Owners of small lathes, up to about 12 in swing and 1 kW, change between turning, facing and boring many times a day. They need a two-way quick-change tool holder for an AXA tool post. It holds a tool in either of two directions at right angles, lifts off by hand and comes back without resetting. One tool is fitted at a time. Turned over, it should also hold a turning bit at its other end.

The post locks the holder with a wedge and lever. It may carry a second tongue on an adjoining side. The compound slide under it runs past the post's face on many lathes, but not all. Chips, coolant and oily hands are normal. This is mid-priced trade tooling: cost matters, but a holder that slips or cracks is worse than a dear one. Users want one key for every adjustment.

| Item | Target or limit |
|---|---|
| Volume | 1,500 a year |
| Post | AXA, 63.5 mm square |
| Seat on the post's tongue | 60° dovetail, 9.7 mm deep, 25.4 to 25.65 mm between 1/4 in pins |
| Clearance to the post's plain sides | at least 1 mm |
| Square shanks, both directions | 3/16 to 5/8 in, no loose packing |
| Round shanks, one direction | 3/16 to 5/8 in |
| Cutting force | 1,500 N down, 20 mm outside the holder |
| Torque on the key | 12 N m without lasting damage |
| Tip height above the slide, 1/2 in bit | 28 to 35 mm, at most 2 mm a turn |
| Return of the tip after a change | within 0.05 mm |
| Mass without a bit | at most 0.7 kg |
| Size with the largest shank clamped, at lowest height | 110 x 60 x 60 mm |

---

**What loads the holder**

The cut looks like the main load, but the key is harder on the holder. A cut of 1,500 N at 20 mm overhang tips the bit with 30 N m. A 5/16-18 set screw has an effective friction arm of about 1 mm, so 12 N m on the key gives 12 N m / 1 mm = 12 kN. Three such screws in a row try to open the holder with 36 kN. The clamping frame therefore sets the material and the sections.

**Two slots on one level**

The first choice is how the two tool directions share one body. Stacked slots would let two bits cross. But two 16 mm openings in the 60 mm height limit leave 28 mm for three jaws, before any screw stands out of the top. The tips would also sit at least 16 mm apart in height, so each change of direction would need a new height setting.

I put both slots on one level. They meet at the front left corner and share a screw there. Only one bit can pass the corner at a time, which the brief allows.

The second choice is the length of the end slot. Cut across a straight 25.4 mm body, it has room for two screws about 14 mm apart. A leg running back beside the post makes the slot 50 mm long and takes three screws, the outer two 39 mm apart. That suits boring bars, so the body becomes an L in plan, 95.25 mm long and 41.3 mm high.

**Fitting round the post**

The dovetail is centred 58 mm from the left end, which puts the post's side at 58 - 31.75 = 26.25 mm. The leg is 24 mm wide and clears it by 2.25 mm.

From front to back, the straight part is a 10 mm slot, a 5.7 mm wall and the 9.7 mm dovetail. The dovetail is 42.85 mm wide at its floor, which gives 25.5 mm between 1/4 in pins. Its lips are blunted to a 34.4 mm mouth. A 1.2 mm relief at each root lets a grinding wheel run out.

**Slots and screw rows**

Both slots are 17.3 mm high, so a 5/8 in shank (15.9 mm) goes in with 1.4 mm to spare. The jaws above and below are both 12 mm thick, so a bit sits at the same height when the holder is turned over.

The front screw row is 5.5 mm from the front face. This leaves 1.5 mm of wall outside the threads and 0.5 mm between the screws and the back of the slot, so the row has little room to move. It still lands on a 3/16 in bit.

The end row is 8 mm in and its slot is 16 mm deep. A 5/8 in bar centred under the screws clears the slot's wall by 0.06 mm. A 90° vee, nominally 3 mm wide and 1.5 mm deep, runs along the floor under this row and centres round bars, which sit on its rounded lips. It is 3.8 mm over the lips, so a 3/16 in square bit (4.76 mm) centred under the screws bridges it. A 5 mm vee would let that bit drop in, and it would need a packing strip.

**The web of the leg**

The 16 mm slot leaves a web of 8 mm in the leg. If the free 24.6 mm of web carried the rear screw alone, the moment would be 12 kN x 12 mm = 144 N m on a modulus of 24.6 x 8² / 6 = 262 mm³. That is about 550 MPa in bending, and the direct pull adds 61 MPa. A 4 mm web would see about 1,800 MPa in bending alone, which no sensible steel takes. The thick jaws must also carry twist from the other end screws forward into the solid part, so they have to be one piece with it. A bolted-on leg would break that path.

For a 4 mm web with the load shared, I estimate 400 to 550 MPa in the web and up to 1,120 MPa at the slot's root. Both are still to be worked out for 8 mm, and tested. Mild steel or ductile iron would yield. The body is 42CrMo4 hardened to about 44 HRC, with a yield near 1,300 MPa. The end slot's roots are R3 and the front slot's R1. The web's corner, where the slots meet, has a 1 mm chamfer because the stress peaks there.

**Clamp screws**

All screws are bought 5/16-18 socket set screws for one 5/32 in key. The thread's lead angle is 3.7°, below the friction angle, so they stay tight.

Four are 3/4 in long: rear, corner, front, and the outer hole of a pair underneath. On a 1/4 in square bit each keeps at least 8.1 mm in the jaw. On a 3/16 in round bar this falls to 5.1 mm of full thread. The shear area is then about π x 6.6 x 5.1 x 0.75 = 79 mm², which carries 12 kN at 152 MPa.

The middle screw of the end row is 1 in long and keeps nearly the whole jaw's thread even on that bar. The inner hole underneath takes a 1/2 in screw, which stands only 0.7 mm out of the underside when a long shank lies over it. The lower pair clamps a bit when the holder is turned over. For bits under 1/2 in, the short screw changes places with an idle upper one.

**Setting the height**

A stud and thumb nut resting on the post is the common answer, and it works on any lathe. It also adds loose parts and a jam nut. I use one 1 3/4 in flat-point set screw through a shoulder beside the dovetail, standing on the compound slide. A nylon strip along its thread holds the setting while the holder is off the lathe.

The thread in the shoulder is 20 mm long, opened to 8.5 mm below. With a diameter of thread engaged, the point comes 15 mm out of the underside, at 1.41 mm a turn. Both shoulders are tapped, so the screw can go wherever the slide lies. The free hole takes a user's stud where there is no slide to stand on. When the holder is turned over, the upper clamp screws are wound flush, or taken out where a long shank would meet them, and the height screw is refitted from the new top, point down, through the 8.5 mm bore.

**Making 1,500 a year**

Forging or casting dies do not pay at this number, and the seat and slots would still need cutting. The body is milled from sawn flat bar in six set-ups. The slots, vee and dovetail are all open-ended, so cutters run straight through.

Holes are tapped before hardening. The dovetail is ground afterwards, because quenching moves it and the tip has to come back to the same place. Tumbling breaks the edges, and black oxide with oil resists rust.

**Assembly**

1. Wash the body and gauge the dovetail between pins.
2. Oil the four upper clamp screws and run them in from above.
3. Run in the two lower screws from below.
4. Run the height screw into the left shoulder.

**Check against the brief**

| Target | Verdict |
|---|---|
| Dovetail | Met: 60°, 9.7 mm deep, 25.5 mm between pins |
| Clearance to plain sides | Met: 2.25 mm |
| Square shanks, front slot | Met: 3/16 to 5/8 in |
| Square shanks, end slot | Met from 5/16 in: set against the slot's root, that bit reaches 1 mm past the vee's far lip. Smaller bits go centred under the screws and need no packing, but a 3/16 in bit has only (4.76 - 3.8) / 2 = 0.48 mm of floor a side and no wall to locate it, so how it sits when placed by eye is to be tested |
| Round shanks | 3/16 to 9/16 in go in and are clamped; how well the narrow vee centres the larger ones is to be tested. A 5/8 in bar has only 0.06 mm at the wall before tolerances, so these must be worked out, or the slot deepened, before it is tested |
| Cutting force | Bit held down, even turned over: two screws at 7 kN, 6 and 18.7 mm from the end, resist 173 N m against 30. Grip on the post to be tested |
| 12 N m on the key | Missed by estimate: with a 4 mm web the surface yields at the web's corner, and 8 mm is not yet shown to prevent it. To be tested once that is cured |
| Tip height | Met where the slide runs about 8 mm past the post's face: 24.7 to 39.7 mm, 1.41 mm a turn. Missed elsewhere without a user's stud and nut, so a stud with a key socket and a nylon strip to drag in the shoulder, and a thumb nut fixed on its top, must come with the holder; their length, and whether they keep within the 60 mm height limit, is to be worked out |
| Return within 0.05 mm | To be tested, with chips and coolant about |
| Mass | Met: about 0.63 kg, which leaves 0.07 kg for the stud and nut |
| Size | Met without the stud and nut: 95.25 x 50 x 53.3 mm |
| Volume and price | Process suits 1,500 a year; not costed |

The key torque is the main doubt. With 12 kN on all three end screws and a 4 mm web, I estimate a peak of 1,450 MPa at the web's corner. Above about 11 kN a screw, the surface there should yield once and then settle. The web is therefore 8 mm thick, which takes up 4 mm of the gap beside the post. This stiffens the leg, but the corner lies further forward, where the body is solid already. How far its peak falls, and what else would keep it below its yield, is to be worked out. So is fatigue there and at the slots' roots, as the screws are tightened many times a day; the test must repeat the clamping to match. The test must include the inner lower screw, which stands beside the 5.7 mm wall.

Three more limits remain:
- A second tongue standing out more than 2.25 mm on the leg's side would foul it. One as deep as the 9.7 mm seat would foul even a 20 mm leg. The brief allows for such a post, so this stays open: there the holder fits only the tongue with a plain side next to the leg, and only the other tongue when turned over. The buyer must say before release whether that will do; if not, the leg must change.
- The outer lower screw, wound flush, stands 7 mm into the front slot and must come out for a long shank.
- The vee's lips will bed in slightly under large bars and 3/16 in square bits.

For the buyer: the model that follows has no stud or nut, and nothing beyond the 8 mm web against yielding at its corner. Both must be settled before release.

design.py (build123d, millimetres) builds the pieces and their assembly, and ends with product, the parts list, where each made piece names the folder of its shop programs. Its other words: bodies: what moves as one, the first standing still; joints: a tree, each at 0 in the pose drawn; stops: copies that meet at the end of a range; order: each copy with the way it comes from, and how far; show: about six seconds of the product at work; stands: false if it is held, hung or bolted down; mounted: what a wall, door or bench holds; part_of: the larger machine; yearly: how many are made in a year; spec: the ratings, loads, sizes and flows of such a product.

FILE: design.py
"""Two-way quick-change tool holder for an AXA lathe tool post."""
from build123d import *


# Body; its origin is the lower front left corner
LENGTH, DEPTH, HEIGHT = 95.25, 25.4, 41.3
LEG_WIDTH, LEG_LENGTH = 24, 50
CORNER_R, ROOT_R = 1.5, 0.5
EDGE, LIP_EDGE = 0.7, 0.4  # chamfers round top and underside, and along the slots
# The jaws' end edges are broken by tumbling, and drawn sharp

# Dovetail: AXA holder, 60 degrees, 25.5 between two 1/4 in pins
DOVE_X, DOVE_WIDTH, DOVE_MOUTH, DOVE_DEPTH, DOVE_ANGLE = 58, 42.85, 34.4, 9.7, 60
DOVE_FLOOR = DEPTH - DOVE_DEPTH
RELIEF = 1.2  # run-out for the grinding wheel at the root of each flank

# Tool slots; both take shanks of 3/16 to 5/8 in. In the end slot, squares bridge the vee: from 5/16 in at the foot
# of the root, smaller ones centred under the screws. Round bars lie on the vee's tumbled lips.
JAW = 12
ROOF = HEIGHT - JAW
FRONT_SLOT, END_SLOT = 10, 16
FRONT_ROOT, END_ROOT = 1, 3  # radii; the end one is enlarged, as the leg's web carries three screws
WEB_EDGE, WEB_GAP = 1, 0.1  # chamfer on the web's corner, which runs out this far from each jaw
VEE_DEPTH, VEE_LIP, SMALLEST_BIT = 1.5, 1, 4.8  # the vee runs out at the leg's end

# Tapped holes, all 5/16-18 UNC. Where the holder overhangs the compound slide, the free shoulder hole
# takes the user's stud and thumb nut, which rest on the post
THREAD, PITCH, COUNTERSINK = 7.94, 25.4 / 18, 8.6
END_ROW, FRONT_ROW, LOWER_END, PAIR = 8, 5.5, 6, 12.7
SHOULDER_Y, SHOULDER_SPAN = 19.6, 56.5
SHOULDER_THREAD, SHOULDER_BORE, BORE_MOUTH = 20, 8.5, 9  # tapped from the top, opened out from below
CORNER, MIDDLE, REAR = [(END_ROW, y) for y in (FRONT_ROW, LEG_LENGTH / 2, LEG_LENGTH - FRONT_ROW)]
FRONT = (END_ROW + PAIR, FRONT_ROW)
UPPER_HOLES = [REAR, MIDDLE, CORNER, FRONT]
LOWER_HOLES = [(LENGTH - LOWER_END - i * PAIR, FRONT_ROW) for i in range(2)]
SHOULDER_HOLES = [(DOVE_X + side * SHOULDER_SPAN / 2, SHOULDER_Y) for side in (-1, 1)]

# Socket set screws, ASME B18.3, for a 5/32 in key
CLAMP_SCREW, LONG_SCREW = 19.05, 25.4
SHORT_SCREW = 12.7
HEIGHT_SCREW = 44.45  # winds out of the underside and jacks the holder off the compound slide, from either shoulder
SOCKET, SOCKET_DEPTH, POINT, SCREW_EDGE = 3.97, 4.5, 4.2, 0.8

# How far each screw's socket end stands out of the body
REAR_OUT, MIDDLE_OUT, CORNER_OUT, FRONT_OUT, HEIGHT_OUT, LOWER_OUT, INNER_OUT = 2, 6.3, 1.3, -0.3, 4.5, 3.3, -0.3


def slot_section(plane, depth, root):
    """A tool slot seen from its end, with rounded roots and chamfered lips."""
    with BuildSketch(plane) as section:
        Polygon((0, JAW - LIP_EDGE), (LIP_EDGE, JAW), (depth, JAW), (depth, ROOF),
                (LIP_EDGE, ROOF), (0, ROOF + LIP_EDGE), align=None)
        fillet(section.vertices().group_by(Axis.X)[-1], root)
    return section.sketch


def make_body():
    with BuildPart() as body:
        with BuildSketch() as plan:
            Polygon((0, 0), (LENGTH, 0), (LENGTH, DEPTH), (LEG_WIDTH, DEPTH),
                    (LEG_WIDTH, LEG_LENGTH), (0, LEG_LENGTH), align=None)
            inside = plan.vertices().sort_by_distance((LEG_WIDTH, DEPTH, 0))[0]
            fillet(plan.vertices() - [inside], CORNER_R)
            fillet(plan.vertices().sort_by_distance(inside)[0], ROOT_R)
            with Locations((DOVE_X, DOVE_FLOOR)):
                Trapezoid(DOVE_WIDTH, DOVE_DEPTH, DOVE_ANGLE, align=(Align.CENTER, Align.MIN), mode=Mode.SUBTRACT)
                Rectangle(DOVE_MOUTH, DOVE_DEPTH, align=(Align.CENTER, Align.MIN), mode=Mode.SUBTRACT)
        extrude(amount=HEIGHT)
        chamfer(body.edges().filter_by(Plane.XY), EDGE)
        with Locations((DOVE_X, DOVE_FLOOR)):
            Box(DOVE_WIDTH, RELIEF, HEIGHT, align=(Align.CENTER, Align.MIN, Align.MIN), mode=Mode.SUBTRACT)

        extrude(slot_section(Plane.YZ, FRONT_SLOT, FRONT_ROOT), LENGTH, dir=(1, 0, 0), mode=Mode.SUBTRACT)
        extrude(slot_section(Plane.XZ, END_SLOT, END_ROOT), LEG_LENGTH, dir=(0, 1, 0), mode=Mode.SUBTRACT)
        web_corner = (END_SLOT + WEB_EDGE / 2, FRONT_SLOT + WEB_EDGE / 2, HEIGHT / 2)
        with BuildSketch(Plane(web_corner, x_dir=(-1, -1, 0), z_dir=(1, -1, 0))):
            RectangleRounded(3 * END_ROOT, ROOF - JAW - 2 * WEB_GAP, END_ROOT, align=(Align.MIN, Align.CENTER))
        extrude(amount=END_ROOT, both=True, mode=Mode.SUBTRACT)
        with BuildSketch(Plane.XZ) as vee:
            with Locations((END_ROW, JAW)):
                RegularPolygon(VEE_DEPTH, 4)
                Rectangle(3 * VEE_DEPTH, VEE_DEPTH, align=(Align.CENTER, Align.MIN))
            fillet(vee.vertices().group_by(Axis.Y)[1].sort_by(Axis.X)[1:3], VEE_LIP)
            fillet(vee.vertices().sort_by(Axis.Y)[0], ROOT_R)
        extrude(amount=-LEG_LENGTH, mode=Mode.SUBTRACT)

        with Locations(Pos(Z=HEIGHT)), Locations(UPPER_HOLES):
            CounterSinkHole(THREAD / 2, COUNTERSINK / 2, JAW + 1, 90)
        with Locations(Pos(Z=HEIGHT)), Locations(SHOULDER_HOLES):
            CounterSinkHole(THREAD / 2, COUNTERSINK / 2, HEIGHT, 90)
        with Locations(LOWER_HOLES), Locations(Rot(X=180)):
            CounterSinkHole(THREAD / 2, COUNTERSINK / 2, JAW + 1, 90)
        with Locations(SHOULDER_HOLES), Locations(Rot(X=180)):
            CounterSinkHole(SHOULDER_BORE / 2, BORE_MOUTH / 2, HEIGHT - SHOULDER_THREAD, 90)
    return body.part


def set_screw(length, cup):
    """Origin in the middle of the socket end; the point is toward -z."""
    with BuildPart() as screw:
        Cylinder(THREAD / 2, length, align=(Align.CENTER, Align.CENTER, Align.MAX))
        chamfer(screw.edges().sort_by(Axis.Z)[-1], SCREW_EDGE)
        chamfer(screw.edges().sort_by(Axis.Z)[0], (THREAD - POINT) / 2)
        with BuildSketch():
            RegularPolygon(SOCKET / 2, 6, major_radius=False)
        extrude(amount=-SOCKET_DEPTH, mode=Mode.SUBTRACT)
        if cup:
            with Locations((0, 0, -length)):
                Cone(POINT / 2 - 0.2, 0, 1, align=(Align.CENTER, Align.CENTER, Align.MIN), mode=Mode.SUBTRACT)
    return screw.part


def make_clamp_screw():
    return set_screw(CLAMP_SCREW, cup=True)


def make_long_clamp_screw():
    return set_screw(LONG_SCREW, cup=True)


def make_short_clamp_screw():
    return set_screw(SHORT_SCREW, cup=True)


def make_height_screw():
    return set_screw(HEIGHT_SCREW, cup=False)


BASE = LOWER_OUT
TOP = BASE + HEIGHT

if __name__ == "__main__":
    body, clamp_screw = make_body(), make_clamp_screw()
    assembly = Compound(children=[
        Location((0, 0, BASE)) * body,  # Body-1
        Location((*REAR, TOP + REAR_OUT)) * clamp_screw,  # Clamp screw-1
        Location((*CORNER, TOP + CORNER_OUT)) * clamp_screw,  # Clamp screw-2
        Location((*FRONT, TOP + FRONT_OUT)) * clamp_screw,  # Clamp screw-3
        Location((*LOWER_HOLES[0], 0), (180, 0, 0)) * clamp_screw,  # Clamp screw-4
        Location((*MIDDLE, TOP + MIDDLE_OUT)) * make_long_clamp_screw(),  # Long clamp screw-1
        Location((*LOWER_HOLES[1], BASE - INNER_OUT), (180, 0, 0)) * make_short_clamp_screw(),  # Short clamp screw-1
        Location((*SHOULDER_HOLES[0], TOP + HEIGHT_OUT)) * make_height_screw(),  # Height screw-1
    ])


def bought_screw(name, length):
    return {"bought": name, "material": "alloy steel 42CrMo4", "finish": "blackened steel",
            "threads": [{"male": True, "d": THREAD, "pitch": PITCH, "from": [0, 0, 0], "to": [0, 0, -length]}]}


def turns(mm):
    """Degrees that feed a screw this far."""
    return round(360 * mm / PITCH)


def screw_joint(name, hole, length, out, reach=ROOF, way=-1):
    """A screw runs from clear of its thread until its point is `reach` past the face that it enters."""
    inside = length - out
    return {"name": name, "type": "screw", "on": "holder", "moves": name, "pitch": PITCH, "comes_out": True,
            "at": [*hole, TOP if way < 0 else BASE], "axis": [0, 0, way], "range": [-turns(inside), turns(reach - inside)]}


CLAMPS = {"rear": "Clamp screw-1", "middle": "Long clamp screw-1", "corner": "Clamp screw-2",
          "front": "Clamp screw-3", "lower": "Clamp screw-4", "inner": "Short clamp screw-1"}
# With no bit in the slot, a point over the vee is wider than its lips and seats on the floor
UPPER_JOINTS = [
    screw_joint("rear", REAR, CLAMP_SCREW, REAR_OUT),
    screw_joint("middle", MIDDLE, LONG_SCREW, MIDDLE_OUT),
    screw_joint("corner", CORNER, CLAMP_SCREW, CORNER_OUT),
    screw_joint("front", FRONT, CLAMP_SCREW, FRONT_OUT),
]
CLAMP_JOINTS = [*UPPER_JOINTS, screw_joint("lower", LOWER_HOLES[0], CLAMP_SCREW, LOWER_OUT, way=1) | {"lifted": True}]
# The short screw and the height screw have no stop and come out at either end.
INNER_JOINT = screw_joint("inner", LOWER_HOLES[1], SHORT_SCREW, INNER_OUT, SHORT_SCREW + JAW, way=1) | {"lifted": True}
# With the idle lower screws wound flush, the height screw jacks the holder 0 to 15 with a diameter of thread engaged.
# Its nylon strip, which drags in the thread and keeps the setting, is not drawn
HEIGHT_JOINT = screw_joint("height", SHOULDER_HOLES[0], HEIGHT_SCREW, HEIGHT_OUT, HEIGHT_SCREW + SHOULDER_THREAD) | {"lifted": True}


def points_at(gap):
    """The upper screws with their points this far above the slots' floor."""
    return {j["name"]: j["range"][0] + turns(ROOF - gap) for j in UPPER_JOINTS}


product = {
    "name": "Two-way quick-change tool holder, AXA",
    "yearly": 1500,
    "pieces": {
        "Body": {"folder": "body", "material": "alloy steel 42CrMo4", "finish": "blackened steel"},
        "Clamp screw": bought_screw("socket set screw 5/16-18 x 3/4, cup point, 45-53 HRC", CLAMP_SCREW),
        "Long clamp screw": bought_screw("socket set screw 5/16-18 x 1, cup point, 45-53 HRC", LONG_SCREW),
        "Short clamp screw": bought_screw("socket set screw 5/16-18 x 1/2, cup point, 45-53 HRC", SHORT_SCREW),
        "Height screw": bought_screw("socket set screw 5/16-18 x 1 3/4, flat point, full-length nylon locking strip", HEIGHT_SCREW),
    },
    "bodies": {"holder": ["Body-1"], "height": ["Height screw-1"], **{name: [copy] for name, copy in CLAMPS.items()}},
    "joints": [*CLAMP_JOINTS, INNER_JOINT, HEIGHT_JOINT],
    "stops": [{"joint": j["name"], "at": j["range"][1], "between": [CLAMPS[j["name"]], "Body-1"]} for j in CLAMP_JOINTS],
    "order": [
        {"put": ["Body-1"]},
        {"put": ["Clamp screw-1", "Clamp screw-2", "Clamp screw-3", "Long clamp screw-1"], "from": [0, 0, 1], "travel": LONG_SCREW},
        {"put": ["Clamp screw-4", "Short clamp screw-1"], "from": [0, 0, -1], "travel": CLAMP_SCREW},
        {"put": ["Height screw-1"], "from": [0, 0, 1], "travel": HEIGHT_SCREW},
    ],
    "show": [
        {"move": points_at(ROOF - JAW) | {"lower": turns(LOWER_OUT)}, "seconds": 2},
        {"move": points_at(SMALLEST_BIT), "seconds": 2.5},
        {"move": {"height": turns(TOP + HEIGHT_OUT - HEIGHT_SCREW)}, "seconds": 1.5},
    ],
    "stands": False,
    "mounted": ["Body-1"],  # held by the tool post's wedge in its dovetail, and lifted off by hand
    "part_of": "lathe with an AXA quick-change tool post",
    "spec": {
        "mates": [["Body-1", "AXA holder"]],
        "size": [LENGTH, LEG_LENGTH, TOP + MIDDLE_OUT],
        "grams": 630,
        "loads": [{"on": "Body-1", "newtons": 1500, "way": [0, 0, -1], "at": [*CORNER, BASE + JAW]},  # the cut, put on the floor under the bit
                  *[{"on": CLAMPS[j["name"]], "newtons": 12000, "way": [0, 0, 1]} for j in UPPER_JOINTS],  # the bit's reaction on tight screws
                  {"joint": "corner", "newton_metres": 12}],  # a hand's full force on the key
    },
}
